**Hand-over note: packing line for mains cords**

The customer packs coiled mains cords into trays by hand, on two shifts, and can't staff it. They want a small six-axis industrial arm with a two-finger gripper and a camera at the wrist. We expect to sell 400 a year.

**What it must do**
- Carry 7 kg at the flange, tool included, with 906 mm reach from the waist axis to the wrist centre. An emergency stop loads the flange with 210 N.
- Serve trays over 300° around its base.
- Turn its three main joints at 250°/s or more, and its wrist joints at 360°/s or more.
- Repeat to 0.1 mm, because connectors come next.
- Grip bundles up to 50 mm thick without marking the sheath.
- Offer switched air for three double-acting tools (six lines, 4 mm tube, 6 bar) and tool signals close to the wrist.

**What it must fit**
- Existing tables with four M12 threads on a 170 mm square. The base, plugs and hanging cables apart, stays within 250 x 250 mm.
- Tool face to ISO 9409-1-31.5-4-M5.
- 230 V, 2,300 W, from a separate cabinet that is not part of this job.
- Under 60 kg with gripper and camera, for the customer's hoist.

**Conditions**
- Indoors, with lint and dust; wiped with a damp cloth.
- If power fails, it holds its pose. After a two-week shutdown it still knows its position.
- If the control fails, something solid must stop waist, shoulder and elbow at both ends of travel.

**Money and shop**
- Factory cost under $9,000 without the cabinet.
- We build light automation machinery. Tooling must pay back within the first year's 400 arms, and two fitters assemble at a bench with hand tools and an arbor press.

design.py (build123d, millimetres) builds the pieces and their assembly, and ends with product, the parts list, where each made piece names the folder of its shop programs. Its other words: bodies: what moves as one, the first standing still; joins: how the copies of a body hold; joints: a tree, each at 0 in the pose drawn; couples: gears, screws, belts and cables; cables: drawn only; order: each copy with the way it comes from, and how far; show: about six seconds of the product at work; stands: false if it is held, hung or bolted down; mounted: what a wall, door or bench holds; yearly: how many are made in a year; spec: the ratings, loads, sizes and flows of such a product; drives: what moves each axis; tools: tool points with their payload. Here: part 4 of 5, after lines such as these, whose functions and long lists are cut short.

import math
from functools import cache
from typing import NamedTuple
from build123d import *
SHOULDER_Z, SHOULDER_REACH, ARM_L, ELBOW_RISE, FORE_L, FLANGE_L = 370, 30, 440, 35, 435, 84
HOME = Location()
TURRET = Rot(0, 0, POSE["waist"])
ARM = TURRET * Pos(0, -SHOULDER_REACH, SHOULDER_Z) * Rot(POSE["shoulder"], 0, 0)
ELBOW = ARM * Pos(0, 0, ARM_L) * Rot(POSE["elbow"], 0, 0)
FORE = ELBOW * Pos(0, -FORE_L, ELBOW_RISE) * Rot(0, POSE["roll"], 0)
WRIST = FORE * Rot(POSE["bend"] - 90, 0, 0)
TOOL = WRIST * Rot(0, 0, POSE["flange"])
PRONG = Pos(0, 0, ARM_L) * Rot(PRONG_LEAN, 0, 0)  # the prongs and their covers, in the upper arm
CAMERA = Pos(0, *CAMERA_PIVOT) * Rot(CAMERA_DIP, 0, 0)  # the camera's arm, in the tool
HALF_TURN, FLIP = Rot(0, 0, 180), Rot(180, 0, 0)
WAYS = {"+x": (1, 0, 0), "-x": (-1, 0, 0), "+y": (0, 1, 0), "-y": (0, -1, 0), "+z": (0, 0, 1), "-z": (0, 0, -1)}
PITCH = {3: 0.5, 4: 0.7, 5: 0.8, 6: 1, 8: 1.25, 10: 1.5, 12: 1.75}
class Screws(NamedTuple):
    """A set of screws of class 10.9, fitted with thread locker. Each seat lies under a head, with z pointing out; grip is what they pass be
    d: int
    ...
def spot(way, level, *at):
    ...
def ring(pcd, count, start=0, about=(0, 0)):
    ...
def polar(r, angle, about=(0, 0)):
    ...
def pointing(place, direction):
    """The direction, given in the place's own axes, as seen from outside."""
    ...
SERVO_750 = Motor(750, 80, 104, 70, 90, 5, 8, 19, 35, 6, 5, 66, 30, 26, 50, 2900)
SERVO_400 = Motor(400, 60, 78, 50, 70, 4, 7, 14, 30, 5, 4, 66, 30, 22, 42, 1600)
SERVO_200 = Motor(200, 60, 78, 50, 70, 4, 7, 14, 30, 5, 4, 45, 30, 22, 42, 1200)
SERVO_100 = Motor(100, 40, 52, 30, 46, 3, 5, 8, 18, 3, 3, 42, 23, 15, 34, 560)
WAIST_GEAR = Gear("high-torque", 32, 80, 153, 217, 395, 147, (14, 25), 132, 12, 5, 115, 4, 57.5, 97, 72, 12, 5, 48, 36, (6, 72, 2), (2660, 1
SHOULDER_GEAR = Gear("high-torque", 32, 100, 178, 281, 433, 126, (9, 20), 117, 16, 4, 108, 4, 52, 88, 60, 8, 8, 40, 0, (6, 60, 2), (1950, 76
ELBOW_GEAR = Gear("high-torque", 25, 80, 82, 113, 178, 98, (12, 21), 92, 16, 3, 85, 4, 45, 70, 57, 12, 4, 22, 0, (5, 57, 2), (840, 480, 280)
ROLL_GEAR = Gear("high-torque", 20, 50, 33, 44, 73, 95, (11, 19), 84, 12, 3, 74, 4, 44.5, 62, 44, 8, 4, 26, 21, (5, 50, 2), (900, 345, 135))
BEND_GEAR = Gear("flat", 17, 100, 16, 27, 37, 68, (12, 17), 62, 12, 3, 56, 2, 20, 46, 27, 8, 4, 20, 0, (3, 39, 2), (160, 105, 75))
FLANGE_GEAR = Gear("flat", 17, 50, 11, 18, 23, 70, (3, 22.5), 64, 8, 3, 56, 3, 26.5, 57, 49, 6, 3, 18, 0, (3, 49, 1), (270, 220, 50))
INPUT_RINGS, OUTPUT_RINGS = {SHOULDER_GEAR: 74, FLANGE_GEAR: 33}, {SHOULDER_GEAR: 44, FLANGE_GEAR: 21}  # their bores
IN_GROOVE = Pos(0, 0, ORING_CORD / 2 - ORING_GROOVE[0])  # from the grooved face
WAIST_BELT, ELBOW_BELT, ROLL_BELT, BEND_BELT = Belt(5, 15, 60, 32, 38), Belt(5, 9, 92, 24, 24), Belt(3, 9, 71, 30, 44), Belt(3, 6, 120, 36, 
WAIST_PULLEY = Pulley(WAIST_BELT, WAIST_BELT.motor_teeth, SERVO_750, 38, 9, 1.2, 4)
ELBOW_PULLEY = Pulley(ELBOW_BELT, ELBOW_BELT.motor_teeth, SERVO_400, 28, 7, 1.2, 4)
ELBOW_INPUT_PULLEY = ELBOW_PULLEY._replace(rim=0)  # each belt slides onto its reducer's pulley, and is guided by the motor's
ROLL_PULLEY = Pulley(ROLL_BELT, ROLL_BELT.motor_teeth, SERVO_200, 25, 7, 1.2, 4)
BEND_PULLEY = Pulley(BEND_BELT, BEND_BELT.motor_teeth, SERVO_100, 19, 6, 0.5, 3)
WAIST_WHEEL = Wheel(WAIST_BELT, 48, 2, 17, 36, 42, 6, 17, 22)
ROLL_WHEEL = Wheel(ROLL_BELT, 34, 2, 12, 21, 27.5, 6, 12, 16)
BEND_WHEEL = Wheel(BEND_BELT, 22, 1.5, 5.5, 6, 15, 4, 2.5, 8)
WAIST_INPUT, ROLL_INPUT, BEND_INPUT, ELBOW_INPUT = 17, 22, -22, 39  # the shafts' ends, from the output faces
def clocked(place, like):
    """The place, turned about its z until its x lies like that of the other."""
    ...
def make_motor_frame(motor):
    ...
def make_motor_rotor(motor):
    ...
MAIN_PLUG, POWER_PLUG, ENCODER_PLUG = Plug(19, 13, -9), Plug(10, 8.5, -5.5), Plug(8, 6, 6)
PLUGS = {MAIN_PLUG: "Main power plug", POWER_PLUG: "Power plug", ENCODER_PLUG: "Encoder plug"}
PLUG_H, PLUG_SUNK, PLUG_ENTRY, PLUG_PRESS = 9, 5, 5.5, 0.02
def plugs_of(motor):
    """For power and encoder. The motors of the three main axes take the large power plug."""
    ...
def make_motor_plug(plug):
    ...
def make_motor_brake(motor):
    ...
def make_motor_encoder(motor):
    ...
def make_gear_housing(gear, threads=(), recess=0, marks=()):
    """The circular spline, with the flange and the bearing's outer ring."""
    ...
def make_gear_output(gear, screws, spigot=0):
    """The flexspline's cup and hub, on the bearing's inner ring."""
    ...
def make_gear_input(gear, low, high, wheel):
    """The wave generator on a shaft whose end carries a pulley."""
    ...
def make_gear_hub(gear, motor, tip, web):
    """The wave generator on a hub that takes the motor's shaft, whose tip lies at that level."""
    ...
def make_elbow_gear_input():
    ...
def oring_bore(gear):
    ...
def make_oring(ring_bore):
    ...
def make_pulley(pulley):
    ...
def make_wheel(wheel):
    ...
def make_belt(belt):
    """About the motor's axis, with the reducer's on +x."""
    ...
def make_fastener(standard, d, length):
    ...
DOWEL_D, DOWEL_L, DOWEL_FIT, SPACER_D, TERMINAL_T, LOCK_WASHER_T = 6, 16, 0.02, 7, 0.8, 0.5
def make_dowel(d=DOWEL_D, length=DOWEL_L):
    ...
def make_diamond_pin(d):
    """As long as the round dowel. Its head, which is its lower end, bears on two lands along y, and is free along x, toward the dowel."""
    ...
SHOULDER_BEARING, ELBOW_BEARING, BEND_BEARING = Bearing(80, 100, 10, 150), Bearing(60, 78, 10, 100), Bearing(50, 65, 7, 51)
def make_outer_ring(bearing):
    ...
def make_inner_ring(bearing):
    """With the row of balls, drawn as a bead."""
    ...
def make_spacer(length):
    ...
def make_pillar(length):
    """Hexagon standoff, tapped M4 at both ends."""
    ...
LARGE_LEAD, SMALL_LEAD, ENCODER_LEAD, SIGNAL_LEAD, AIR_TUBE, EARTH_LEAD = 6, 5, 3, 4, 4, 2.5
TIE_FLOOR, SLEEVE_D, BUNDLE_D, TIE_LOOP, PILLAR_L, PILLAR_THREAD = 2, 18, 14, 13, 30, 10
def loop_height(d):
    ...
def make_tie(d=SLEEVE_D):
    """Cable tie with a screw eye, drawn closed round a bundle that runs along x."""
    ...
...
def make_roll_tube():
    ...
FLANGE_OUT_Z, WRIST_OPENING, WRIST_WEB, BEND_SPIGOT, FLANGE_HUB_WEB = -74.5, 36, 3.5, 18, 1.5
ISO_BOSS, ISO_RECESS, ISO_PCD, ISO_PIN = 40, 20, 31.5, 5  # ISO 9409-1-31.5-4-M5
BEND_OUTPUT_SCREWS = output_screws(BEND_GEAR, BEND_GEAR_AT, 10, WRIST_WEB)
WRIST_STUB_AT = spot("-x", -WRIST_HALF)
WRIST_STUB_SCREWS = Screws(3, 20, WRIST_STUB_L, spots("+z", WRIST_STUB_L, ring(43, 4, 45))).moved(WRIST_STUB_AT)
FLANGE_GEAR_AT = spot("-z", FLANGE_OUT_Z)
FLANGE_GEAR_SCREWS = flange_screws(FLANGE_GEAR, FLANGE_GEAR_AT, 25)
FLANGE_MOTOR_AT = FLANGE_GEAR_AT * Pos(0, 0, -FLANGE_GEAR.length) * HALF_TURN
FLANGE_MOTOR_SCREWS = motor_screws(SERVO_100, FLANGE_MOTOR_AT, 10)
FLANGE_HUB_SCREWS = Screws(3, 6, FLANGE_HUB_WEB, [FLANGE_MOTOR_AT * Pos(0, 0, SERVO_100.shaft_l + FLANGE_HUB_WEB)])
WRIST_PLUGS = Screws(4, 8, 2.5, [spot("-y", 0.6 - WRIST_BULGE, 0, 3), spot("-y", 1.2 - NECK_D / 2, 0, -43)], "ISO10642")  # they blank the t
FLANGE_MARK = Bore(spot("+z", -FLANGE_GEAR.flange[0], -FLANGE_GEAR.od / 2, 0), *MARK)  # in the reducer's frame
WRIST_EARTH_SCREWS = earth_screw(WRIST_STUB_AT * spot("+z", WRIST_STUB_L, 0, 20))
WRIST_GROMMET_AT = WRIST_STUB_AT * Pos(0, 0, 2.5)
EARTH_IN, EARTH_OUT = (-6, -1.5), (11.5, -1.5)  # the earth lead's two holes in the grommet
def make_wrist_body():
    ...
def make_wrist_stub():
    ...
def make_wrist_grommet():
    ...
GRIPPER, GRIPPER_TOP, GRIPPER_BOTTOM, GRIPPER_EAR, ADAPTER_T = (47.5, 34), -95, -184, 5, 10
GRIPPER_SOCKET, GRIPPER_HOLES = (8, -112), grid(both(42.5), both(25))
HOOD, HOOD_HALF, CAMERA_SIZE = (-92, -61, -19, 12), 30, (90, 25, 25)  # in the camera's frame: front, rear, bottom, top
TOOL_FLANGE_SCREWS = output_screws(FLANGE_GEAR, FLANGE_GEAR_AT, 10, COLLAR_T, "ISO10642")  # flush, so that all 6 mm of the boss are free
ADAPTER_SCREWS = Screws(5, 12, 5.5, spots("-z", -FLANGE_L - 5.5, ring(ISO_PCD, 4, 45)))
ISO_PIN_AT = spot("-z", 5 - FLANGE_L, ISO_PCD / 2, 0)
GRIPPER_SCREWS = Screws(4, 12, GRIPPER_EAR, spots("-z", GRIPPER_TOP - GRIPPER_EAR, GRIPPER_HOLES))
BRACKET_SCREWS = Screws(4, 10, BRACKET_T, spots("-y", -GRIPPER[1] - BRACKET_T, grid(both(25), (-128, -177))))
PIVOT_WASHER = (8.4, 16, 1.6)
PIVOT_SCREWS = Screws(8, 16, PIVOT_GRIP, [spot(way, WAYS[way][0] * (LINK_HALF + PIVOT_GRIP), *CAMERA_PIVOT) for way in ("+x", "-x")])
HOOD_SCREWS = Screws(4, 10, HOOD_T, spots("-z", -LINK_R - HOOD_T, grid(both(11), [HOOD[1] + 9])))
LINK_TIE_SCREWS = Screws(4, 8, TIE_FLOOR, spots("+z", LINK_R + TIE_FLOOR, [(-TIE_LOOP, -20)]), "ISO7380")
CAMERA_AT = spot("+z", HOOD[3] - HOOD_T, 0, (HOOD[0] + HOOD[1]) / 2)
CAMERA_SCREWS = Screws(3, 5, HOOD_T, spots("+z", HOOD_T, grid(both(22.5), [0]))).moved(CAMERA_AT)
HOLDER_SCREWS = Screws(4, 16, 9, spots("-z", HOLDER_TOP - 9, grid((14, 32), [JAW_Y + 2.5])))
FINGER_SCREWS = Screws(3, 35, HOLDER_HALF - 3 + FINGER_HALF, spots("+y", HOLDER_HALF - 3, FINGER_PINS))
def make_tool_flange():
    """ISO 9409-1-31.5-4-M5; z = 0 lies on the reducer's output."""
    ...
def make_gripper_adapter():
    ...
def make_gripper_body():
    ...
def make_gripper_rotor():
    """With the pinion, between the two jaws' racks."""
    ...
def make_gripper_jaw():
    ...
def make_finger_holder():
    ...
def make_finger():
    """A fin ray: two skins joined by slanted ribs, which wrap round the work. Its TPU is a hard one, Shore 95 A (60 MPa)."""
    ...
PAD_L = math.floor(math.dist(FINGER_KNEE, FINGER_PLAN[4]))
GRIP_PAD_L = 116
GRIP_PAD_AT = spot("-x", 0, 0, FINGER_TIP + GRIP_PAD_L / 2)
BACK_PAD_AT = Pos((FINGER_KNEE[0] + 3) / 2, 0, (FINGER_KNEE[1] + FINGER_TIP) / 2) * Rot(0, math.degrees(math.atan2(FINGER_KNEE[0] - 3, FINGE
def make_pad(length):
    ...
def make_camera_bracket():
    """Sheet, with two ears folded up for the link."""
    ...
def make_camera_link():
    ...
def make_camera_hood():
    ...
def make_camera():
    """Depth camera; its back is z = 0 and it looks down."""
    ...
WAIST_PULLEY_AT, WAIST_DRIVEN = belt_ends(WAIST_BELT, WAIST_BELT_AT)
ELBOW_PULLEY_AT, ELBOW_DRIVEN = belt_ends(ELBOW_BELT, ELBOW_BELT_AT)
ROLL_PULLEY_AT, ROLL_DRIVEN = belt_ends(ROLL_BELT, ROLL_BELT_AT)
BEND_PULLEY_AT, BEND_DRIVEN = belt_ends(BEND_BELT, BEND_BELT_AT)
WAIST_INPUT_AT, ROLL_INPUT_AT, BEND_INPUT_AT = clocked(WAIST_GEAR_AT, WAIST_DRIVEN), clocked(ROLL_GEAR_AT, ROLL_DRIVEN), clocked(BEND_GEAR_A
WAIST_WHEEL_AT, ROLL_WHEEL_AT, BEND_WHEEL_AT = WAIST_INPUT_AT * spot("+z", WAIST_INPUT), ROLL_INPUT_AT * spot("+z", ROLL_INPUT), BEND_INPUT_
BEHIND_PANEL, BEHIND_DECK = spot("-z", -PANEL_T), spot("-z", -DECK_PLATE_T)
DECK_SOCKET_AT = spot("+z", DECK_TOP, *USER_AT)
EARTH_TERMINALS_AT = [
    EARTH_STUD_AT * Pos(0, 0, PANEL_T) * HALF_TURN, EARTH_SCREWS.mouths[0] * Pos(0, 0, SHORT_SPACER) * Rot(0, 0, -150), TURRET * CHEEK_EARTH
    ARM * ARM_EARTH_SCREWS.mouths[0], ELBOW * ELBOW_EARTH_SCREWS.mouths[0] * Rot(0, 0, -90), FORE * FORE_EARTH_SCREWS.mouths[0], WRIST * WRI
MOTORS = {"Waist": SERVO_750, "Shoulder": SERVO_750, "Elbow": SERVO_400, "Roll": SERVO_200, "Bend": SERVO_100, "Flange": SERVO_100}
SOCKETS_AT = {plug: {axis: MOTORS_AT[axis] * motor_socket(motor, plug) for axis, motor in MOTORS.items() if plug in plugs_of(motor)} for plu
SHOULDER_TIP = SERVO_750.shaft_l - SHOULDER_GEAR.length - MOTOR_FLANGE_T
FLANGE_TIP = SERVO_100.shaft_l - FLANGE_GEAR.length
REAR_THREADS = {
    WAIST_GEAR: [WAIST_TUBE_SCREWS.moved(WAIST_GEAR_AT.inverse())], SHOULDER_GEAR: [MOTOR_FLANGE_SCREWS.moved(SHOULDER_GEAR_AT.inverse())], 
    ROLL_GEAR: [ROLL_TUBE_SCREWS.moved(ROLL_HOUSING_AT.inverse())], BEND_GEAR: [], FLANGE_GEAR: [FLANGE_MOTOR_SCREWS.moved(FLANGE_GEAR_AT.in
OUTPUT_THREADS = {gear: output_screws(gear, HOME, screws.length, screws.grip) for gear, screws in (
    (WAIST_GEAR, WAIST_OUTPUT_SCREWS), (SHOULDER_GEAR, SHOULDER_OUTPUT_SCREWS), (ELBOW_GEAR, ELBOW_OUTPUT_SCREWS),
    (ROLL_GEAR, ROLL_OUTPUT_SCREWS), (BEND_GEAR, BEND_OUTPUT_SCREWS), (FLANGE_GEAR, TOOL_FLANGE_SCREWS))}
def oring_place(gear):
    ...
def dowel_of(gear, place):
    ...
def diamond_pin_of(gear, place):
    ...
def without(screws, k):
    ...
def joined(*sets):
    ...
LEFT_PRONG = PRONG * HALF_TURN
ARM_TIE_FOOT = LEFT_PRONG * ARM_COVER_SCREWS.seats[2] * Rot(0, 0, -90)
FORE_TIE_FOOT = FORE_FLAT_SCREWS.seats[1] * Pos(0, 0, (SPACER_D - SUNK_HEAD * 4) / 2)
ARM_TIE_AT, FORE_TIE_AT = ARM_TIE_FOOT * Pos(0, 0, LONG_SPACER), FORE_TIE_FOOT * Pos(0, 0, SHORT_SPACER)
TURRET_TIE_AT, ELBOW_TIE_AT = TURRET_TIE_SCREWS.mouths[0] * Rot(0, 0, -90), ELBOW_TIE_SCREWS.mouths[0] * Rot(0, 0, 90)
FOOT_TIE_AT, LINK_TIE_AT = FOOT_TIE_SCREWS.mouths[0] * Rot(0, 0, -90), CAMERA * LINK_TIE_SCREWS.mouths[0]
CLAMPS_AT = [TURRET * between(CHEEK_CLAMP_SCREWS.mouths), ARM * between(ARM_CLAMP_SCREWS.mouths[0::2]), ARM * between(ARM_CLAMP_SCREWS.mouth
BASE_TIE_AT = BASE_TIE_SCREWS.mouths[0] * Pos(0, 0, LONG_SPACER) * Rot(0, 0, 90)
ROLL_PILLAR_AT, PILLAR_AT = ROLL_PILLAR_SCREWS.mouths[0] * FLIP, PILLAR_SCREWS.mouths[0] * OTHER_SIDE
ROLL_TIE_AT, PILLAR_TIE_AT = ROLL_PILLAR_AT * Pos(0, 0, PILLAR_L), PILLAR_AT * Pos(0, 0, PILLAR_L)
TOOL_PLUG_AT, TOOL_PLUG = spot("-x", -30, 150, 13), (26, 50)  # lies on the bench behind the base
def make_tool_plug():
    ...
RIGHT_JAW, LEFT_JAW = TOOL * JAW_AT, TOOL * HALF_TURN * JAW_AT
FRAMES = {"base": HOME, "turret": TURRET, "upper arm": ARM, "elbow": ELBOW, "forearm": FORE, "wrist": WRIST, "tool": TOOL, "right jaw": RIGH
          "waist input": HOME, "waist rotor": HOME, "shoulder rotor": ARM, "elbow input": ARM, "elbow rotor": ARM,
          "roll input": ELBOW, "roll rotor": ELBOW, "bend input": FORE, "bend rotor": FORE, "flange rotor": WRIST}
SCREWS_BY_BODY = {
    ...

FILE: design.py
    "shoulder rotor": {"Shoulder hub screw": SHOULDER_HUB_SCREWS},
    "elbow input": {"Elbow input set screw": ELBOW_INPUT_PULLEY.set_screws.moved(ELBOW_DRIVEN)},
    "elbow rotor": {"Elbow set screw": ELBOW_PULLEY.set_screws.moved(ELBOW_PULLEY_AT)},
    "elbow": {
        "Elbow flange screw": ELBOW_FLANGE_SCREWS, "Elbow stub screw": ELBOW_STUB_SCREWS, "Roll output screw": ROLL_OUTPUT_SCREWS, "Roll motor screw": ROLL_MOTOR_SCREWS,
        "Roll plate screw": on_washers(ROLL_PLATE_SCREWS), "Lid screw": LID_SCREWS, "Stop screw": STOP_SCREWS, "Elbow tie screw": ELBOW_TIE_SCREWS, "Elbow earth screw": ELBOW_EARTH_SCREWS,
        "Roll tension screw": ROLL_TENSION_SCREWS, "Roll pillar screw": ROLL_PILLAR_SCREWS, "Roll tie screw": Screws(4, 8, TIE_FLOOR, [ROLL_TIE_AT * Pos(0, 0, TIE_FLOOR)], "ISO7380")},
    "roll input": {"Roll wheel screw": ROLL_WHEEL.screws.moved(ROLL_WHEEL_AT)},
    "roll rotor": {"Roll set screw": ROLL_PULLEY.set_screws.moved(ROLL_PULLEY_AT)},
    "forearm": {
        "Roll flange screw": ROLL_FLANGE_SCREWS, "Roll tube screw": ROLL_TUBE_SCREWS, "Forearm earth screw": FORE_EARTH_SCREWS,
        "Bend flange screw": BEND_FLANGE_SCREWS, "Bend motor screw": BEND_MOTOR_SCREWS, "Bend plate screw": on_washers(BEND_PLATE_SCREWS),
        "Nose screw": joined(NOSE_SCREWS, NOSE_SCREWS.moved(OTHER_SIDE)), "Forearm cover screw": joined(FORE_COVER_SCREWS, FORE_COVER_SCREWS.moved(OTHER_SIDE), FORE_HATCH_SCREWS),
        "Forearm flat screw": joined(without(FORE_FLAT_SCREWS, 1), FORE_FLAT_SCREWS.moved(OTHER_SIDE)), "Deck screw": DECK_SCREWS,
        "Forearm tie screw": Screws(4, 20, 0, [FORE_TIE_AT * Pos(0, 0, TIE_FLOOR)], "ISO7380"),
        "Pillar screw": PILLAR_SCREWS, "Pillar tie screw": Screws(4, 8, TIE_FLOOR, [PILLAR_TIE_AT * Pos(0, 0, TIE_FLOOR)], "ISO7380")},
    "bend input": {"Bend wheel screw": BEND_WHEEL.screws.moved(BEND_WHEEL_AT)},
    "bend rotor": {"Bend set screw": BEND_PULLEY.set_screws.moved(BEND_PULLEY_AT)},
    "wrist": {
        "Bend output screw": BEND_OUTPUT_SCREWS, "Wrist stub screw": WRIST_STUB_SCREWS, "Flange reducer screw": FLANGE_GEAR_SCREWS,
        "Flange motor screw": FLANGE_MOTOR_SCREWS, "Wrist plug screw": WRIST_PLUGS, "Wrist earth screw": WRIST_EARTH_SCREWS},
    "flange rotor": {"Flange hub screw": FLANGE_HUB_SCREWS},
    "tool": {
        "Tool flange screw": TOOL_FLANGE_SCREWS, "Adapter screw": ADAPTER_SCREWS, "Gripper screw": GRIPPER_SCREWS, "Bracket screw": BRACKET_SCREWS,
        "Pivot screw": PIVOT_SCREWS, "Hood screw": HOOD_SCREWS.moved(CAMERA), "Camera screw": CAMERA_SCREWS.moved(CAMERA), "Link tie screw": LINK_TIE_SCREWS.moved(CAMERA)},
    "right jaw": {"Right holder screw": HOLDER_SCREWS, "Right finger screw": FINGER_SCREWS},
    "left jaw": {"Left holder screw": HOLDER_SCREWS, "Left finger screw": FINGER_SCREWS}}
SCREWS = {name: screws.moved(FRAMES[body]) for body, sets in SCREWS_BY_BODY.items() for name, screws in sets.items()}


def fitted(name):
    screws = SCREWS[name]
    return [seat * make_fastener(screws.standard, screws.d, screws.length) for seat in screws.seats]


def plate_washers(axis):
    screws = SCREWS[f"{axis} plate screw"]
    return [seat * FLIP * make_washer(*PLATE_WASHERS[screws.d]) for seat in screws.seats]


# ---------------------------------------------------------------- Cable ways
def via(body, point, heading=None, frame=HOME):
    """A point of a cable on that body; without a heading, the cable runs through it from the point before to the next."""
    place = FRAMES[body] * frame
    return body, (place * Pos(*point)).position, heading and pointing(place, WAYS.get(heading, heading))


def cable(d, finish, *stations):
    points = [stations[0][1], *[station[1] for station in stations], stations[-1][1]]
    through = []
    for (body, point, heading), before, after in zip(stations, points, points[2:]):
        heading = heading or (point - before).normalized() + (after - point).normalized()
        through.append([body, list(point), list(heading.normalized())])
    return {"d": d, "finish": finish, "through": through}


def to_plug(body, axis, plug, side):
    """Into that side of a motor's plug, whose z points away from the motor; through the grommet first, at the wrist."""
    way, socket = Vector(WAYS[side]), FRAMES[body].inverse() * SOCKETS_AT[plug][axis]
    entry = way * PLUG_H if side == "+z" else way * plug.deep / 2 + (0, 0, PLUG_ENTRY)
    return [via(body, entry + way * ahead, tuple(-way), socket) for ahead in ((6.5, 0) if body == "wrist" else (0,))]


def motor_leads(d, body, axis, side, *stations):
    """The encoder's lead lies inside the motor's bundle, and leaves it at the last station."""
    return [cable(size, finish, *stations, *to_plug(body, axis, plug, side)) for size, finish, plug in zip((d, ENCODER_LEAD), ("orange rubber", "grey rubber"), plugs_of(MOTORS[axis]))]


def to_terminal(body, k):
    return via(body, (13, 0, 2), "-x", FRAMES[body].inverse() * EARTH_TERMINALS_AT[k])


def from_socket(place, u=0, v=0):
    return via("base", (u, v, -PANEL_T - 10), "-z", place)


def through_tie(body, place, heading, d=SLEEVE_D, aside=(0, 0)):
    return via(body, (TIE_LOOP, aside[0], loop_height(d) + aside[1]), heading, place)


def looped(body, place, r, angles, climb=0):
    """Anticlockwise round the place's z, climbing so much in a quarter turn."""
    return [via(body, (*polar(r, angle), climb * (angle - angles[0]) / 90), (*polar(r * math.pi / 2, angle + 90), climb), place) for angle in angles]


def up_to_shoulder(lane):
    """Seven lanes, -3 to 3: through the base's tie, up the waist tube, and under the cheek's clamp."""
    x, y, across, floor = 4.2 * (-1) ** lane, 3.3 * lane, 5.7 * lane - 4, -CHANNEL_FLOOR - 3
    bundled = dict(zip((-1, -3, -2, 0, 2, 3, 1), [*ring(12, 6), (0, 0)]))[lane]
    return [through_tie("base", BASE_TIE_AT, "+x", aside=bundled), via("base", (x, y, 138), "+z"), via("turret", (x, y, 240), "+z"), via("turret", (-30, across, 262), "-x"), via("turret", (-75, across, 252), "-x"),
            via("turret", (floor - 0.5, across, 274), "+z"), via("turret", (floor, across, 288), "+z"), *over_shoulder(lane)]


def over_shoulder(lane):
    """In a bow under the cheek's cover, and through the grommet. Lane -4 is the earth's."""
    y = 5.7 * lane
    return [via("turret", (-106, y - 12, 324), (-0.2, -0.3, 1)), via("upper arm", (-110, y, 4), "+z"), via("upper arm", (-BARREL_HALF - GROMMET_T / 2, *lane_at(lane)), "+x")]


def into_arm(lane):
    return [via("upper arm", (-56, 5.7 * lane, 49), (1, 0, 1.1)), via("upper arm", (-32, 5.7 * lane + 3, 100), "+z")]


def up_to_elbow(lane):
    """Six lanes, -3 to 2: under the clamps of the arm support, in a slack bow under its cover, through the elbow's grommet, and over the roll motor to the elbow's tie."""
    y, floor, (hole_y, hole_z) = 5.2 * lane, -SUPPORT_FLOOR - 4.5, elbow_lane_at(lane)
    bundled = dict(zip((2, 1, -1, -2, 0, -3), [*ring(8.8, 5, 90), (0, 0)]))[lane]
    return [via("upper arm", (-58, y + 8, 230), "+z"), *[via("upper arm", (floor, y, z), "+z", PRONG) for z in (ARM_CLAMPS_Z[0] - 5, ARM_CLAMPS_Z[1] + 5)],
            via("upper arm", (-104, y + 2.6, -40), "+z", PRONG), via("elbow", (ELBOW_GROMMET_AT.position.X - GROMMET_T / 2, hole_y, hole_z), "+x"),
            via("elbow", (-46, hole_y + 4, hole_z + 14), (1, 0.4, 1.3)), through_tie("elbow", ROLL_TIE_AT, "+x", BUNDLE_D, bundled)]


def into_forearm(x, z):
    """Through the roll tube, and in a slack bow to the forearm's tie."""
    return [via("elbow", (x, ROLL_MOTOR_Y + 6, ELBOW_RISE + z), "-y"), via("forearm", (x, 304, z), "-y"),
            via("forearm", (x + 10, 272, z - 8), "-y"), through_tie("forearm", PILLAR_TIE_AT, "+x", BUNDLE_D, (-z, x))]


def through_wrist_grommet():
    """In at one hole, round a half loop beside the motor, and out at the other."""
    inside, r = WRIST_GROMMET_AT.position.X, math.dist(EARTH_IN, EARTH_OUT) / 2
    return [via("wrist", (inside - GROMMET_T, *EARTH_IN), "+x"), *looped("wrist", Pos(inside, EARTH_IN[0] + r, EARTH_IN[1]), r, range(-90, 91, 45)),
            via("wrist", (inside - GROMMET_T, *EARTH_OUT), "-x")]


# One earth conductor runs from the main socket to the wrist; a crimped spur leaves it in each link.
# At the wrist it lies in a slack wave, goes in through the grommet beside the axis, and comes back out to its terminal, so that the crimp never flexes.
EARTH_WAY = [
    from_socket(MAIN_SOCKET_AT, 0, -8), through_tie("base", BASE_TIE_AT, "+x", aside=(0, 7.5)), via("base", (0, -11.5, 138), "+z"), via("turret", (0, -11.5, 240), "+z"),
    via("turret", (-30, -24, 260), "-x"), via("turret", (-72, -24, 254), "-x"), via("turret", (-90, -24.5, 274), "+z"), cheek_splice := via("turret", (-90, -24.5, 288), "+z"),
    via("turret", (-102, -24.5, 306), (-0.7, 0, 1)), *over_shoulder(-4), *into_arm(-4), *up_to_elbow(-3),
    *into_forearm(0, 0), fore_splice := via("forearm", (-52.5, 160, -7), "-y"), via("forearm", (-52.5, 98, 12), "-y"), via("forearm", (-52.5, 48, -20), "-y"), via("forearm", (-52.5, 22, -12), (0, -1, 0.5)),
    *through_wrist_grommet(), via("wrist", (-41.6, 10, -3.7)), to_terminal("wrist", 6)]

CABLES = [
    *motor_leads(LARGE_LEAD, "base", "Waist", "+z", from_socket(MAIN_SOCKET_AT, 0, 7), via("base", (14, 40, 54), (0.2, -1, -0.2))),
    *motor_leads(LARGE_LEAD, "upper arm", "Shoulder", "-y", from_socket(MAIN_SOCKET_AT, -5, -4), *up_to_shoulder(0)),
    *motor_leads(LARGE_LEAD, "upper arm", "Elbow", "+z", from_socket(MAIN_SOCKET_AT, 5, -4), *up_to_shoulder(3), *into_arm(3), via("upper arm", (-28, 14, 180), "+z")),
    *motor_leads(SMALL_LEAD, "elbow", "Roll", "+z", from_socket(WRIST_SOCKET_AT, 0, -6), *up_to_shoulder(2), *into_arm(2), *up_to_elbow(2),
                 *looped("elbow", spot("-y", 17, 5, 55), 18, range(-90, 181, 45), climb=-3.5)),
    *motor_leads(SMALL_LEAD, "forearm", "Bend", "+z", from_socket(WRIST_SOCKET_AT, 5, 3), *up_to_shoulder(-2), *into_arm(-2), *up_to_elbow(0), *into_forearm(3.3, -3.3), via("forearm", (-6, 195, -3), (-0.3, -1, 0))),
    *motor_leads(SMALL_LEAD, "wrist", "Flange", "+z", from_socket(WRIST_SOCKET_AT, -5, 3), *up_to_shoulder(-1), *into_arm(-1), *up_to_elbow(-1), *into_forearm(-3.3, -3.3),
                 via("forearm", (-52.5, 160, 0), "-y"), via("forearm", (-52.5, 96, 18), "-y"), via("forearm", (-52.5, 48, -14), "-y"), via("forearm", (-53.5, 26, -7), (0, -1, 0.4))),
    cable(SIGNAL_LEAD, "grey rubber", from_socket(USER_SOCKET_AT), *up_to_shoulder(-3), *into_arm(-3), *up_to_elbow(-2), *into_forearm(-3.3, 3.3),
          via("forearm", (-8, 180, 12), "-y"), via("forearm", (0, 0, -PANEL_T - 10), "+z", DECK_SOCKET_AT)),
    cable(AIR_TUBE, "blue plastic", from_socket(AIR_INLET_AT), *up_to_shoulder(1), *into_arm(1), *up_to_elbow(1), *into_forearm(3.3, 3.3),
          via("forearm", (14, 204, -14), "-z"), via("forearm", (24, 232, -32), "+y"), via("forearm", (28, 284, 4), "+z"), via("forearm", (0, 0, 1), "-z", VALVE_INLET_AT)),
    cable(2, "grey rubber", via("forearm", (2, PORT_FIELD[2], 38), "-y"), via("forearm", (3, 158, 28), "-y"), via("forearm", (4, -3, -PANEL_T - 10), "+z", DECK_SOCKET_AT)),
    cable(2, "red rubber", via("base", (*BOARD_PLUGS[0], BOARD_T), "+z", BOARD_AT), via("base", (30, 50, 70)), via("base", (8, 4, -PANEL_T - 10), "+z", MAIN_SOCKET_AT)),
    cable(2, "red rubber", via("base", (*BOARD_PLUGS[1], BOARD_T), "+z", BOARD_AT), via("base", (40, 50, 100)), via("base", (0, 8, -PANEL_T - 10), "+z", WRIST_SOCKET_AT)),
    *[cable(EARTH_LEAD, "green rubber", *stations) for stations in (
        EARTH_WAY,
        [from_socket(MAIN_SOCKET_AT, -8, 4), via("base", (-22, 78, 62)), to_terminal("base", 0)],
        [from_socket(MAIN_SOCKET_AT, -8, -2), via("base", (-32, 62, 100), "+z"), via("base", (-4, 70, 150)), to_terminal("base", 1)],
        [cheek_splice, via("turret", (-97, -21, 300), (-0.5, 0, 1)), to_terminal("turret", 2)],
        [up_to_elbow(-3)[0], via("upper arm", (-81, -9, -164), (-0.4, 0, 1), PRONG), to_terminal("upper arm", 3)],
        [up_to_elbow(-3)[-1], via("elbow", (14, 30, 32), (0.3, 1, -0.3)), via("elbow", (25, 54, 6), "-z"), to_terminal("elbow", 4)],
        [fore_splice, to_terminal("forearm", 5)])],
    # The sleeve has a slack loop between each two ties, long enough for the whole range of the joints between them
    cable(SLEEVE_D, "black rubber", via("base", (0, 0, 0), "+z", TOOL_PLUG_AT), through_tie("base", FOOT_TIE_AT, "+x"),
          via("base", (-150, 5, 22)), via("base", (-205, -45, 10)), via("base", (-268, -10, 10)), via("base", (-240, 55, 30)), via("base", (-160, 30, 115)), through_tie("turret", TURRET_TIE_AT, "+x"),
          via("turret", (-156, -26, 292)), via("turret", (-174, -16, 365)), via("turret", (-156, -12, 440)), via("upper arm", (-121, 62, 160)), through_tie("upper arm", ARM_TIE_AT, "-x"),
          via("upper arm", (-90, 100, 360)), via("upper arm", (-10, 135, 390)), via("elbow", (66, 92, 25)), via("elbow", (70, 42, 92)), through_tie("elbow", ELBOW_TIE_AT, "-x"),
          via("elbow", (82, -100, 72)), via("forearm", (96, 290, -45)), via("forearm", (100, 222, -98)), via("forearm", (92, 160, -50)), via("forearm", (82, 118, 16)), through_tie("forearm", FORE_TIE_AT, "-x"),
          via("forearm", (78, -28, 14)), via("tool", (88, -20, -80)), via("tool", (30, -72, -98)), via("tool", (-50, -58, -96)), via("tool", (-108, -70, -100)), via("tool", (-118, -122, -116)),
          via("tool", (-66, -122, -132)), through_tie("tool", LINK_TIE_AT, "+x")),
    cable(6, "black rubber", through_tie("tool", LINK_TIE_AT, "-x"), via("tool", (-50, -62, -136)), via("tool", (-82, -16, -118), "+y"), via("tool", (-GRIPPER[0] - 8, *GRIPPER_SOCKET), "+x")),
    cable(4, "black rubber", through_tie("tool", LINK_TIE_AT, "+x"), via("tool", (62, -52, 12), "-y", CAMERA), via("tool", (CAMERA_SIZE[0] / 2, 0, -CAMERA_SIZE[2] / 2), "-x", CAMERA * CAMERA_AT))]


if __name__ == "__main__":
    assembly = Compound(children=[
        HOME * make_base(),  # Base-1
        HOME * make_floor_plate(),  # Floor plate-1
        HOME * make_floor_gasket(),  # Floor gasket-1
        HOME * make_connector_panel(),  # Connector panel-1
        HOME * make_panel_gasket(),  # Panel gasket-1
        MAIN_SOCKET_AT * make_panel_socket(MAIN_SOCKET_D, 16, PANEL_T),  # Main axes socket-1
        MAIN_SOCKET_AT * BEHIND_PANEL * make_panel_nut(MAIN_SOCKET_D),  # Main axes socket nut-1
        WRIST_SOCKET_AT * make_panel_socket(WRIST_SOCKET_D, 16, PANEL_T),  # Wrist axes socket-1
        WRIST_SOCKET_AT * BEHIND_PANEL * make_panel_nut(WRIST_SOCKET_D),  # Wrist axes socket nut-1
        USER_SOCKET_AT * make_panel_socket(USER_SOCKET_D, 14, PANEL_T),  # Signal socket-1
        USER_SOCKET_AT * BEHIND_PANEL * make_panel_nut(USER_SOCKET_D),  # Signal socket nut-1
        AIR_INLET_AT * make_air_inlet(),  # Air inlet-1
        AIR_INLET_AT * BEHIND_PANEL * make_panel_nut(AIR_INLET_D),  # Air inlet nut-1
        EARTH_STUD_AT * make_stud(EARTH_STUD[1]),  # Earth stud-1
        EARTH_SCREWS.mouths[0] * make_spacer(SHORT_SPACER),  # Short spacer-1
        *[place * make_ring_terminal() for place in EARTH_TERMINALS_AT],  # Earth terminal
        *[place * Pos(0, 0, TERMINAL_T) * make_lock_washer() for place in EARTH_TERMINALS_AT],  # Earth washer
        EARTH_TERMINALS_AT[0] * Pos(0, 0, TERMINAL_T + LOCK_WASHER_T) * make_nut(),  # Earth nut-1
        HOME * make_battery_hatch(),  # Battery hatch-1
        HOME * make_battery_gasket(),  # Battery gasket-1
        *[place * make_standoff() for place in STANDOFFS_AT],  # Standoff
        BOARD_AT * make_battery_board(),  # Battery board-1
        spot("+z", BASE_H - WAIST_SEAL[2]) * make_waist_seal(),  # Waist seal-1
        TOOL_PLUG_AT * make_tool_plug(),  # Tool plug-1
        *fitted("Floor plate screw"),  # Floor plate screw
        *fitted("Panel screw"),  # Panel screw
        *fitted("Hatch screw"),  # Hatch screw
        *fitted("Earth screw"),  # Earth screw
        *fitted("Board screw"),  # Board screw
        WAIST_MOTOR_AT * make_motor_frame(SERVO_750),  # Waist motor stator-1
        clocked(WAIST_MOTOR_AT, WAIST_PULLEY_AT) * make_motor_rotor(SERVO_750),  # Waist motor rotor-1
        WAIST_MOTOR_AT * make_motor_brake(SERVO_750),  # Waist motor brake-1
        WAIST_MOTOR_AT * make_motor_encoder(SERVO_750),  # Waist motor encoder-1
        *[socket * make_motor_plug(MAIN_PLUG) for socket in SOCKETS_AT[MAIN_PLUG].values()],  # Main power plug
        *[socket * make_motor_plug(POWER_PLUG) for socket in SOCKETS_AT[POWER_PLUG].values()],  # Power plug
        *[socket * make_motor_plug(ENCODER_PLUG) for socket in SOCKETS_AT[ENCODER_PLUG].values()],  # Encoder plug
        HOME * make_waist_motor_plate(),  # Waist motor plate-1
        BASE_TIE_SCREWS.mouths[0] * make_spacer(LONG_SPACER),  # Long spacer-1
        BASE_TIE_AT * make_tie(),  # Cable tie-1
        *fitted("Base tie screw"),  # Base tie screw
        WAIST_PULLEY_AT * make_pulley(WAIST_PULLEY),  # Waist pulley-1
        WAIST_BELT_AT * make_belt(WAIST_BELT),  # Waist belt-1
        WAIST_WHEEL_AT * make_wheel(WAIST_WHEEL),  # Waist wheel-1
        TURRET * WAIST_GEAR_AT * make_gear_housing(WAIST_GEAR, REAR_THREADS[WAIST_GEAR]),  # Waist circular spline-1
        WAIST_GEAR_AT * make_gear_output(WAIST_GEAR, OUTPUT_THREADS[WAIST_GEAR]),  # Waist flexspline-1
        WAIST_INPUT_AT * make_gear_input(WAIST_GEAR, 1.5 - WAIST_GEAR.length, WAIST_INPUT, WAIST_WHEEL),  # Waist wave generator-1
        TURRET * WAIST_GEAR_AT * oring_place(WAIST_GEAR) * make_oring(oring_bore(WAIST_GEAR)),  # Waist O-ring-1
        TURRET * WAIST_TUBE_AT * make_waist_tube(),  # Waist tube-1
        dowel_of(WAIST_GEAR, WAIST_GEAR_AT),  # Waist dowel-1
        diamond_pin_of(WAIST_GEAR, WAIST_GEAR_AT),  # Waist diamond pin-1
        TURRET * make_waist_dog(),  # Waist dog-1
        STOP_PIN_AT * make_waist_stop_pin(),  # Waist stop pin-1
        *fitted("Dog screw"),  # Dog screw
        *fitted("Waist stop screw"),  # Waist stop screw
        *fitted("Waist motor screw"),  # Waist motor screw
        *plate_washers("Waist"),  # Waist plate washer
        *fitted("Waist plate screw"),  # Waist plate screw
        *fitted("Waist set screw"),  # Waist set screw
        *fitted("Waist wheel screw"),  # Waist wheel screw
        *fitted("Waist output screw"),  # Waist output screw
        *fitted("Waist flange screw"),  # Waist flange screw
        *fitted("Waist tube screw"),  # Waist tube screw
        TURRET * make_turret(),  # Turret-1
        TURRET * make_idle_cheek(),  # Idle cheek-1
        TURRET * make_cheek_cover(),  # Cheek cover-1
        TURRET * make_cheek_gasket(),  # Cheek gasket-1
        TURRET * make_shoulder_cap(),  # Shoulder cap-1
        TURRET * make_cap_gasket(),  # Cap gasket-1
        TURRET * TOP_PLUG_AT * make_top_plug(),  # Turret plug-1
        *[TURRET * place * make_dowel() for place in CHEEK_DOWELS_AT],  # Cheek dowel
        *[place * make_harness_clamp() for place in CLAMPS_AT],  # Harness clamp
        *[place * make_clamp_pad() for place in CLAMPS_AT],  # Clamp pad
        TURRET * TURRET_TIE_AT * make_tie(),  # Cable tie-2
        *fitted("Cheek screw"),  # Cheek screw
        *fitted("Cheek clamp screw"),  # Cheek clamp screw
        *fitted("Cheek earth screw"),  # Cheek earth screw
        *fitted("Cheek cover screw"),  # Cheek cover screw
        *fitted("Shoulder cap screw"),  # Shoulder cap screw
        *fitted("Turret tie screw"),  # Turret tie screw
        ARM * SHOULDER_MOTOR_AT * make_motor_frame(SERVO_750),  # Shoulder motor stator-1
        ARM * SHOULDER_MOTOR_AT * make_motor_rotor(SERVO_750),  # Shoulder motor rotor-1
        ARM * SHOULDER_MOTOR_AT * make_motor_brake(SERVO_750),  # Shoulder motor brake-1
        ARM * SHOULDER_MOTOR_AT * make_motor_encoder(SERVO_750),  # Shoulder motor encoder-1
        ARM * MOTOR_FLANGE_AT * make_motor_flange(),  # Motor flange-1
        ARM * SHOULDER_GEAR_AT * make_gear_housing(SHOULDER_GEAR, REAR_THREADS[SHOULDER_GEAR], SERVO_750.pilot),  # Shoulder circular spline-1
        TURRET * SHOULDER_OUTPUT_AT * make_gear_output(SHOULDER_GEAR, OUTPUT_THREADS[SHOULDER_GEAR]),  # Shoulder flexspline-1
        ARM * clocked(SHOULDER_GEAR_AT, SHOULDER_MOTOR_AT) * make_gear_hub(SHOULDER_GEAR, SERVO_750, SHOULDER_TIP, HUB_WEB),  # Shoulder wave generator-1
        ARM * SHOULDER_GEAR_AT * oring_place(SHOULDER_GEAR) * make_oring(oring_bore(SHOULDER_GEAR)),  # Shoulder O-ring-1
        *[ARM * MOTOR_FLANGE_AT * spot("-z", level) * IN_GROOVE * make_oring(INPUT_RINGS[SHOULDER_GEAR]) for level in (MOTOR_FLANGE_T, 0)],  # Shoulder input O-ring
        TURRET * SHOULDER_OUTPUT_AT * IN_GROOVE * make_oring(OUTPUT_RINGS[SHOULDER_GEAR]),  # Shoulder output O-ring-1
        dowel_of(SHOULDER_GEAR, TURRET * SHOULDER_OUTPUT_AT),  # Shoulder dowel-1
        diamond_pin_of(SHOULDER_GEAR, TURRET * SHOULDER_OUTPUT_AT),  # Shoulder diamond pin-1
        TURRET * SHOULDER_BEARING_AT * make_outer_ring(SHOULDER_BEARING),  # Shoulder bearing outer ring-1
        TURRET * SHOULDER_BEARING_AT * make_inner_ring(SHOULDER_BEARING),  # Shoulder bearing inner ring-1
        *fitted("Shoulder motor screw"),  # Shoulder motor screw
        *fitted("Motor flange screw"),  # Motor flange screw
        *fitted("Shoulder hub screw"),  # Shoulder hub screw
        *fitted("Shoulder flange screw"),  # Shoulder flange screw
        *fitted("Shoulder output screw"),  # Shoulder output screw
        ARM * make_upper_arm(),  # Upper arm-1
        ARM * SHOULDER_STUB_AT * make_shoulder_stub(),  # Shoulder stub-1
        ARM * SHOULDER_GROMMET_AT * make_shoulder_grommet(),  # Shoulder grommet-1
        *[ARM * place * make_buffer() for place in (BUFFER_AT, FRONT_BUFFER_AT)],  # Shoulder buffer
        *fitted("Shoulder stub screw"),  # Shoulder stub screw
        ARM * make_arm_support(),  # Arm support-1
        *[ARM * place * make_dowel() for place in SUPPORT_DOWELS_AT],  # Support dowel
        *[ARM * side * make_arm_cover() for side in (PRONG, LEFT_PRONG)],  # Arm cover
        *[ARM * side * make_arm_gasket() for side in (PRONG, LEFT_PRONG)],  # Arm gasket
        ARM * ARM_TIE_FOOT * make_spacer(LONG_SPACER),  # Long spacer-2
        ARM * ARM_TIE_AT * make_tie(),  # Cable tie-3
        *fitted("Support screw"),  # Support screw
        *fitted("Support top screw"),  # Support top screw
        *fitted("Arm clamp screw"),  # Arm clamp screw
        *fitted("Arm earth screw"),  # Arm earth screw
        *fitted("Arm cover screw"),  # Arm cover screw
        *fitted("Arm tie screw"),  # Arm tie screw
        ARM * ELBOW_MOTOR_AT * make_motor_frame(SERVO_400),  # Elbow motor stator-1
        ARM * clocked(ELBOW_MOTOR_AT, ELBOW_PULLEY_AT) * make_motor_rotor(SERVO_400),  # Elbow motor rotor-1
        ARM * ELBOW_MOTOR_AT * make_motor_brake(SERVO_400),  # Elbow motor brake-1
        ARM * ELBOW_MOTOR_AT * make_motor_encoder(SERVO_400),  # Elbow motor encoder-1
        ARM * make_elbow_motor_plate(),  # Elbow motor plate-1
        ARM * ELBOW_PULLEY_AT * make_pulley(ELBOW_PULLEY),  # Elbow pulley-1
        ARM * ELBOW_DRIVEN * make_pulley(ELBOW_INPUT_PULLEY),  # Elbow input pulley-1
        ARM * ELBOW_BELT_AT * make_belt(ELBOW_BELT),  # Elbow belt-1
        ELBOW * ELBOW_GEAR_AT * make_gear_housing(ELBOW_GEAR, REAR_THREADS[ELBOW_GEAR]),  # Elbow circular spline-1
        ARM * ELBOW_OUTPUT_AT * make_gear_output(ELBOW_GEAR, OUTPUT_THREADS[ELBOW_GEAR]),  # Elbow flexspline-1
        ARM * clocked(ELBOW_OUTPUT_AT, ELBOW_DRIVEN) * make_elbow_gear_input(),  # Elbow wave generator-1
        ELBOW * ELBOW_GEAR_AT * oring_place(ELBOW_GEAR) * make_oring(oring_bore(ELBOW_GEAR)),  # Elbow O-ring-1
        dowel_of(ELBOW_GEAR, ARM * ELBOW_OUTPUT_AT),  # Elbow dowel-1
        diamond_pin_of(ELBOW_GEAR, ARM * ELBOW_OUTPUT_AT),  # Elbow diamond pin-1
        ARM * ELBOW_BEARING_AT * make_outer_ring(ELBOW_BEARING),  # Elbow bearing outer ring-1
        ARM * ELBOW_BEARING_AT * make_inner_ring(ELBOW_BEARING),  # Elbow bearing inner ring-1
        *fitted("Elbow motor screw"),  # Elbow motor screw
        *plate_washers("Elbow"),  # Elbow plate washer
        *fitted("Elbow plate screw"),  # Elbow plate screw
        *fitted("Elbow set screw"),  # Elbow set screw
        *fitted("Elbow input set screw"),  # Elbow input set screw
        *fitted("Elbow output screw"),  # Elbow output screw
        *fitted("Elbow flange screw"),  # Elbow flange screw
        ELBOW * make_elbow_housing(),  # Elbow housing-1
        ELBOW * make_elbow_lid(),  # Elbow lid-1
        ELBOW * make_lid_gasket(),  # Lid gasket-1
        ELBOW * ELBOW_STUB_AT * make_elbow_stub(),  # Elbow stub-1
        ELBOW * ELBOW_GROMMET_AT * make_elbow_grommet(),  # Elbow grommet-1
        ELBOW * STOP_SCREWS.mouths[0] * make_stop_pad(),  # Stop pad-1
        ELBOW * ELBOW_TIE_AT * make_tie(),  # Cable tie-4
        *fitted("Elbow stub screw"),  # Elbow stub screw
        *fitted("Lid screw"),  # Lid screw
        *fitted("Stop screw"),  # Stop screw
        *fitted("Elbow earth screw"),  # Elbow earth screw
        *fitted("Elbow tie screw"),  # Elbow tie screw
        ELBOW * ROLL_MOTOR_AT * make_motor_frame(SERVO_200),  # Roll motor stator-1
        ELBOW * clocked(ROLL_MOTOR_AT, ROLL_PULLEY_AT) * make_motor_rotor(SERVO_200),  # Roll motor rotor-1
        ELBOW * ROLL_MOTOR_AT * make_motor_brake(SERVO_200),  # Roll motor brake-1
        ELBOW * ROLL_MOTOR_AT * make_motor_encoder(SERVO_200),  # Roll motor encoder-1
        ELBOW * make_roll_motor_plate(),  # Roll motor plate-1
        ELBOW * ROLL_TIE_AT * make_tie(BUNDLE_D),  # Harness tie-1
        *fitted("Roll tie screw"),  # Roll tie screw
        ELBOW * ROLL_PILLAR_AT * make_pillar(PILLAR_L),  # Pillar-1
        *fitted("Roll pillar screw"),  # Roll pillar screw
        ELBOW * ROLL_PULLEY_AT * make_pulley(ROLL_PULLEY),  # Roll pulley-1
        ELBOW * ROLL_BELT_AT * make_belt(ROLL_BELT),  # Roll belt-1
        ELBOW * ROLL_WHEEL_AT * make_wheel(ROLL_WHEEL),  # Roll wheel-1
        FORE * ROLL_HOUSING_AT * make_gear_housing(ROLL_GEAR, REAR_THREADS[ROLL_GEAR]),  # Roll circular spline-1
        ELBOW * ROLL_GEAR_AT * make_gear_output(ROLL_GEAR, OUTPUT_THREADS[ROLL_GEAR]),  # Roll flexspline-1
        ELBOW * ROLL_INPUT_AT * make_gear_input(ROLL_GEAR, 1.5 - ROLL_GEAR.length, ROLL_INPUT, ROLL_WHEEL),  # Roll wave generator-1
        FORE * ROLL_HOUSING_AT * oring_place(ROLL_GEAR) * make_oring(oring_bore(ROLL_GEAR)),  # Roll O-ring-1
        dowel_of(ROLL_GEAR, ELBOW * ROLL_GEAR_AT),  # Roll dowel-1
        diamond_pin_of(ROLL_GEAR, ELBOW * ROLL_GEAR_AT),  # Roll diamond pin-1
        FORE * ROLL_TUBE_AT * make_roll_tube(),  # Roll tube-1
        *fitted("Roll tube screw"),  # Roll tube screw
        *fitted("Roll motor screw"),  # Roll motor screw
        *plate_washers("Roll"),  # Roll plate washer
        *fitted("Roll plate screw"),  # Roll plate screw
        ELBOW * TENSION_HOLE.place * make_washer(*SEAL_WASHER),  # Seal washer-1
        *fitted("Roll tension screw"),  # Roll tension screw
        *fitted("Roll set screw"),  # Roll set screw

        *fitted("Roll wheel screw"),  # Roll wheel screw
        *fitted("Roll flange screw"),  # Roll flange screw
        *fitted("Roll output screw"),  # Roll output screw
        FORE * make_forearm(),  # Forearm-1
        *[FORE * side * make_fore_cover() for side in (HOME, OTHER_SIDE)],  # Forearm cover
        *[FORE * side * make_fore_gasket() for side in (HOME, OTHER_SIDE)],  # Forearm gasket
        FORE * make_fore_hatch(),  # Forearm hatch-1
        FORE * make_hatch_gasket(),  # Hatch gasket-1
        FORE * make_deck_plate(),  # Deck plate-1
        FORE * make_deck_gasket(),  # Deck gasket-1
        FORE * make_valve_block(),  # Valve block-1
        FORE * DECK_SOCKET_AT * make_panel_socket(USER_SOCKET_D, 14, PANEL_T),  # Signal socket-2
        FORE * DECK_SOCKET_AT * BEHIND_DECK * make_panel_nut(USER_SOCKET_D),  # Signal socket nut-2
        *[FORE * place * make_air_fitting() for place in (*PORTS_AT, VALVE_INLET_AT)],  # Air fitting
        FORE * FORE_TIE_FOOT * make_spacer(SHORT_SPACER),  # Short spacer-2
        FORE * FORE_TIE_AT * make_tie(),  # Cable tie-5
        FORE * PILLAR_AT * make_pillar(PILLAR_L),  # Pillar-2
        FORE * PILLAR_TIE_AT * make_tie(BUNDLE_D),  # Harness tie-2
        *fitted("Pillar screw"),  # Pillar screw
        *fitted("Pillar tie screw"),  # Pillar tie screw
        *fitted("Nose screw"),  # Nose screw
        *fitted("Forearm cover screw"),  # Forearm cover screw
        *fitted("Forearm flat screw"),  # Forearm flat screw
        *fitted("Deck screw"),  # Deck screw
        *fitted("Forearm tie screw"),  # Forearm tie screw
        *fitted("Forearm earth screw"),  # Forearm earth screw
        FORE * BEND_MOTOR_AT * make_motor_frame(SERVO_100),  # Bend motor stator-1
        FORE * clocked(BEND_MOTOR_AT, BEND_PULLEY_AT) * make_motor_rotor(SERVO_100),  # Bend motor rotor-1
        FORE * BEND_MOTOR_AT * make_motor_brake(SERVO_100),  # Bend motor brake-1
        FORE * BEND_MOTOR_AT * make_motor_encoder(SERVO_100),  # Bend motor encoder-1
        FORE * make_bend_motor_plate(),  # Bend motor plate-1
        FORE * BEND_PULLEY_AT * make_pulley(BEND_PULLEY),  # Bend pulley-1
        FORE * BEND_BELT_AT * make_belt(BEND_BELT),  # Bend belt-1
        FORE * BEND_WHEEL_AT * make_wheel(BEND_WHEEL),  # Bend wheel-1
        FORE * BEND_GEAR_AT * make_gear_housing(BEND_GEAR, REAR_THREADS[BEND_GEAR]),  # Bend circular spline-1
        WRIST * BEND_GEAR_AT * make_gear_output(BEND_GEAR, OUTPUT_THREADS[BEND_GEAR], BEND_SPIGOT),  # Bend flexspline-1
        FORE * BEND_INPUT_AT * make_gear_input(BEND_GEAR, BEND_INPUT, -2.5, BEND_WHEEL),  # Bend wave generator-1
        dowel_of(BEND_GEAR, WRIST * BEND_GEAR_AT),  # Bend dowel-1
        diamond_pin_of(BEND_GEAR, WRIST * BEND_GEAR_AT),  # Bend diamond pin-1
        FORE * BEND_BEARING_AT * make_outer_ring(BEND_BEARING),  # Bend bearing outer ring-1
        FORE * BEND_BEARING_AT * make_inner_ring(BEND_BEARING),  # Bend bearing inner ring-1
        *fitted("Bend motor screw"),  # Bend motor screw
        *plate_washers("Bend"),  # Bend plate washer
        *fitted("Bend plate screw"),  # Bend plate screw
        *fitted("Bend set screw"),  # Bend set screw
        *fitted("Bend wheel screw"),  # Bend wheel screw
        *fitted("Bend flange screw"),  # Bend flange screw
        *fitted("Bend output screw"),  # Bend output screw
        WRIST * make_wrist_body(),  # Wrist body-1
        WRIST * WRIST_STUB_AT * make_wrist_stub(),  # Wrist stub-1
        WRIST * WRIST_GROMMET_AT * make_wrist_grommet(),  # Wrist grommet-1
        *fitted("Wrist earth screw"),  # Wrist earth screw
        *fitted("Wrist stub screw"),  # Wrist stub screw
        *fitted("Wrist plug screw"),  # Wrist plug screw
        WRIST * FLANGE_MOTOR_AT * make_motor_frame(SERVO_100),  # Flange motor stator-1
        WRIST * FLANGE_MOTOR_AT * make_motor_rotor(SERVO_100),  # Flange motor rotor-1
        WRIST * FLANGE_MOTOR_AT * make_motor_brake(SERVO_100),  # Flange motor brake-1
        WRIST * FLANGE_MOTOR_AT * make_motor_encoder(SERVO_100),  # Flange motor encoder-1
        WRIST * FLANGE_GEAR_AT * make_gear_housing(FLANGE_GEAR, REAR_THREADS[FLANGE_GEAR], SERVO_100.pilot, [FLANGE_MARK]),  # Flange circular spline-1
        TOOL * FLANGE_GEAR_AT * make_gear_output(FLANGE_GEAR, OUTPUT_THREADS[FLANGE_GEAR]),  # Flange flexspline-1
        WRIST * clocked(FLANGE_GEAR_AT, FLANGE_MOTOR_AT) * make_gear_hub(FLANGE_GEAR, SERVO_100, FLANGE_TIP, FLANGE_HUB_WEB),  # Flange wave generator-1
        WRIST * FLANGE_MOTOR_AT * FLIP * IN_GROOVE * make_oring(INPUT_RINGS[FLANGE_GEAR]),  # Flange input O-ring-1
        TOOL * FLANGE_GEAR_AT * IN_GROOVE * make_oring(OUTPUT_RINGS[FLANGE_GEAR]),  # Flange output O-ring-1
        TOOL * FLANGE_GEAR_AT * make_tool_flange(),  # Tool flange-1
        dowel_of(FLANGE_GEAR, TOOL * FLANGE_GEAR_AT),  # Flange dowel-1
        TOOL * ISO_PIN_AT * make_diamond_pin(ISO_PIN),  # Flange pin-1
        *fitted("Flange motor screw"),  # Flange motor screw
        *fitted("Flange hub screw"),  # Flange hub screw
        *fitted("Flange reducer screw"),  # Flange reducer screw
        *fitted("Tool flange screw"),  # Tool flange screw
        TOOL * make_gripper_adapter(),  # Gripper adapter-1
        TOOL * make_gripper_body(),  # Gripper body-1
        TOOL * make_gripper_rotor(),  # Gripper rotor-1
        *[jaw * make_gripper_jaw() for jaw in (RIGHT_JAW, LEFT_JAW)],  # Gripper jaw
        *[jaw * make_finger_holder() for jaw in (RIGHT_JAW, LEFT_JAW)],  # Finger holder
        *[jaw * make_finger() for jaw in (RIGHT_JAW, LEFT_JAW)],  # Finger
        *[jaw * GRIP_PAD_AT * make_pad(GRIP_PAD_L) for jaw in (RIGHT_JAW, LEFT_JAW)],  # Grip pad
        *[jaw * BACK_PAD_AT * make_pad(PAD_L) for jaw in (RIGHT_JAW, LEFT_JAW)],  # Back pad
        *fitted("Adapter screw"),  # Adapter screw
        *fitted("Gripper screw"),  # Gripper screw
        *fitted("Right holder screw"),  # Right holder screw
        *fitted("Left holder screw"),  # Left holder screw
        *fitted("Right finger screw"),  # Right finger screw
        *fitted("Left finger screw"),  # Left finger screw
        TOOL * make_camera_bracket(),  # Camera bracket-1
        TOOL * CAMERA * make_camera_link(),  # Camera link-1
        TOOL * CAMERA * make_camera_hood(),  # Camera hood-1
        TOOL * CAMERA * CAMERA_AT * make_camera(),  # Camera-1
        *fitted("Bracket screw"),  # Bracket screw
        *[TOOL * seat * FLIP * make_washer(*PIVOT_WASHER) for seat in PIVOT_SCREWS.seats],  # Pivot washer
        *fitted("Pivot screw"),  # Pivot screw
        *fitted("Hood screw"),  # Hood screw
        *fitted("Camera screw"),  # Camera screw
        FOOT_TIE_AT * make_tie(),  # Cable tie-6
        TOOL * LINK_TIE_AT * make_tie(),  # Cable tie-7
        *fitted("Foot tie screw"),  # Foot tie screw
        *fitted("Link tie screw"),  # Link tie screw
    ])


# ---------------------------------------------------------------- Product
CAST, ALLOY, STEEL, SHAFT_STEEL, SHEET_ALLOY = "aluminium A356", "aluminium 6061-T6", "mild steel S235", "steel C45", "aluminium 5052-H32"
WHITE, BLACK = "#eeede4 paint", "black paint"
GEARS = {"Waist": WAIST_GEAR, "Shoulder": SHOULDER_GEAR, "Elbow": ELBOW_GEAR, "Roll": ROLL_GEAR, "Bend": BEND_GEAR, "Flange": FLANGE_GEAR}
OUTPUT_LINKS = {"Waist": "Base", "Shoulder": "Turret", "Elbow": "Upper arm", "Roll": "Elbow housing", "Bend": "Wrist body", "Flange": "Tool flange"}
WHEELS = {"Waist": WAIST_WHEEL, "Roll": ROLL_WHEEL, "Bend": BEND_WHEEL}
PULLEYS = {"Waist": WAIST_PULLEY, "Elbow": ELBOW_PULLEY, "Roll": ROLL_PULLEY, "Bend": BEND_PULLEY}
BEARINGS = {"Shoulder": SHOULDER_BEARING, "Elbow": ELBOW_BEARING, "Bend": BEND_BEARING}
COUNTS = {"Standoff": len(BOARD_HOLES), "Air fitting": len(PORTS), **{name: len(screws.seats) for name, screws in SCREWS.items()},
          **{f"{axis} plate washer": len(SCREWS[f"{axis} plate screw"].seats) for axis in PULLEYS},
          **dict.fromkeys(["Cheek dowel", "Support dowel", "Arm cover", "Arm gasket", "Forearm cover", "Forearm gasket", "Pivot washer", "Shoulder input O-ring", "Shoulder buffer"], 2)}
INLET_FITTING = f"Air fitting-{len(PORTS) + 1}"


def every(*names):
    """All copies of these pieces; a name that ends in a number is one copy."""
    return [copy for name in names for copy in ([name] if name[-1].isdigit() else [f"{name}-{k + 1}" for k in range(COUNTS.get(name, 1))])]


def motor_parts(axis):
    return [f"{axis} motor {part}" for part in ("stator", "brake", "encoder", "rotor")]


def gear_parts(axis):
    return [f"{axis} {part}" for part in ("circular spline", "flexspline", "wave generator")]


def output_pins(axis):
    return [f"{axis} dowel", f"{axis} diamond pin"][:GEARS[axis].dowels[2]]


def plugs(axis):
    return [f"{PLUGS[plug]}-{list(SOCKETS_AT[plug]).index(axis) + 1}" for plug in plugs_of(MOTORS[axis])]


def earth(k):
    return [f"Earth terminal-{k}", f"Earth washer-{k}"]


def bearing_parts(axis):
    return [f"{axis} bearing {part} ring" for part in ("outer", "inner")]


def made(material, finish, *names):
    return {name: {"folder": name.lower().replace(" ", "_"), "material": material, "finish": finish} for name in names}


def bought(what, material, finish, grams, *threads):
    return {"bought": what, "material": material, "finish": finish, "grams": grams, **({"threads": list(threads)} if threads else {})}


def thread(male, d, pitch, start, end, place=HOME):
    return {"male": male, "d": d, "pitch": pitch, "from": list((place * Pos(0, 0, start)).position), "to": list((place * Pos(0, 0, end)).position)}


def holes_for(*sets):
    return [thread(False, screws.d, PITCH[screws.d], 0, -screws.tapped, mouth) for screws in sets for mouth in screws.mouths]


def bought_pulley(pulley):
    belt = pulley.belt
    return bought(f"timing pulley HTD {belt.pitch}M, {pulley.teeth} teeth, {'with' if pulley.rim else 'without'} flanges, for a {belt.width} mm belt, bore {pulley.motor.shaft} with keyway",
                  "aluminium", "aluminium", round(0.03 * pulley.hub ** 2 + 3 * belt.width), thread(False, pulley.set_screw, PITCH[pulley.set_screw], 0, -5, pulley.set_screws.seats[0]))


def bought_diamond_pin(d):
    return bought(f"diamond locating pin {d} x {2 * d}, straight, head g6, shank m6, hardened and ground", "steel", "steel", round(0.0095 * d ** 3, 1))
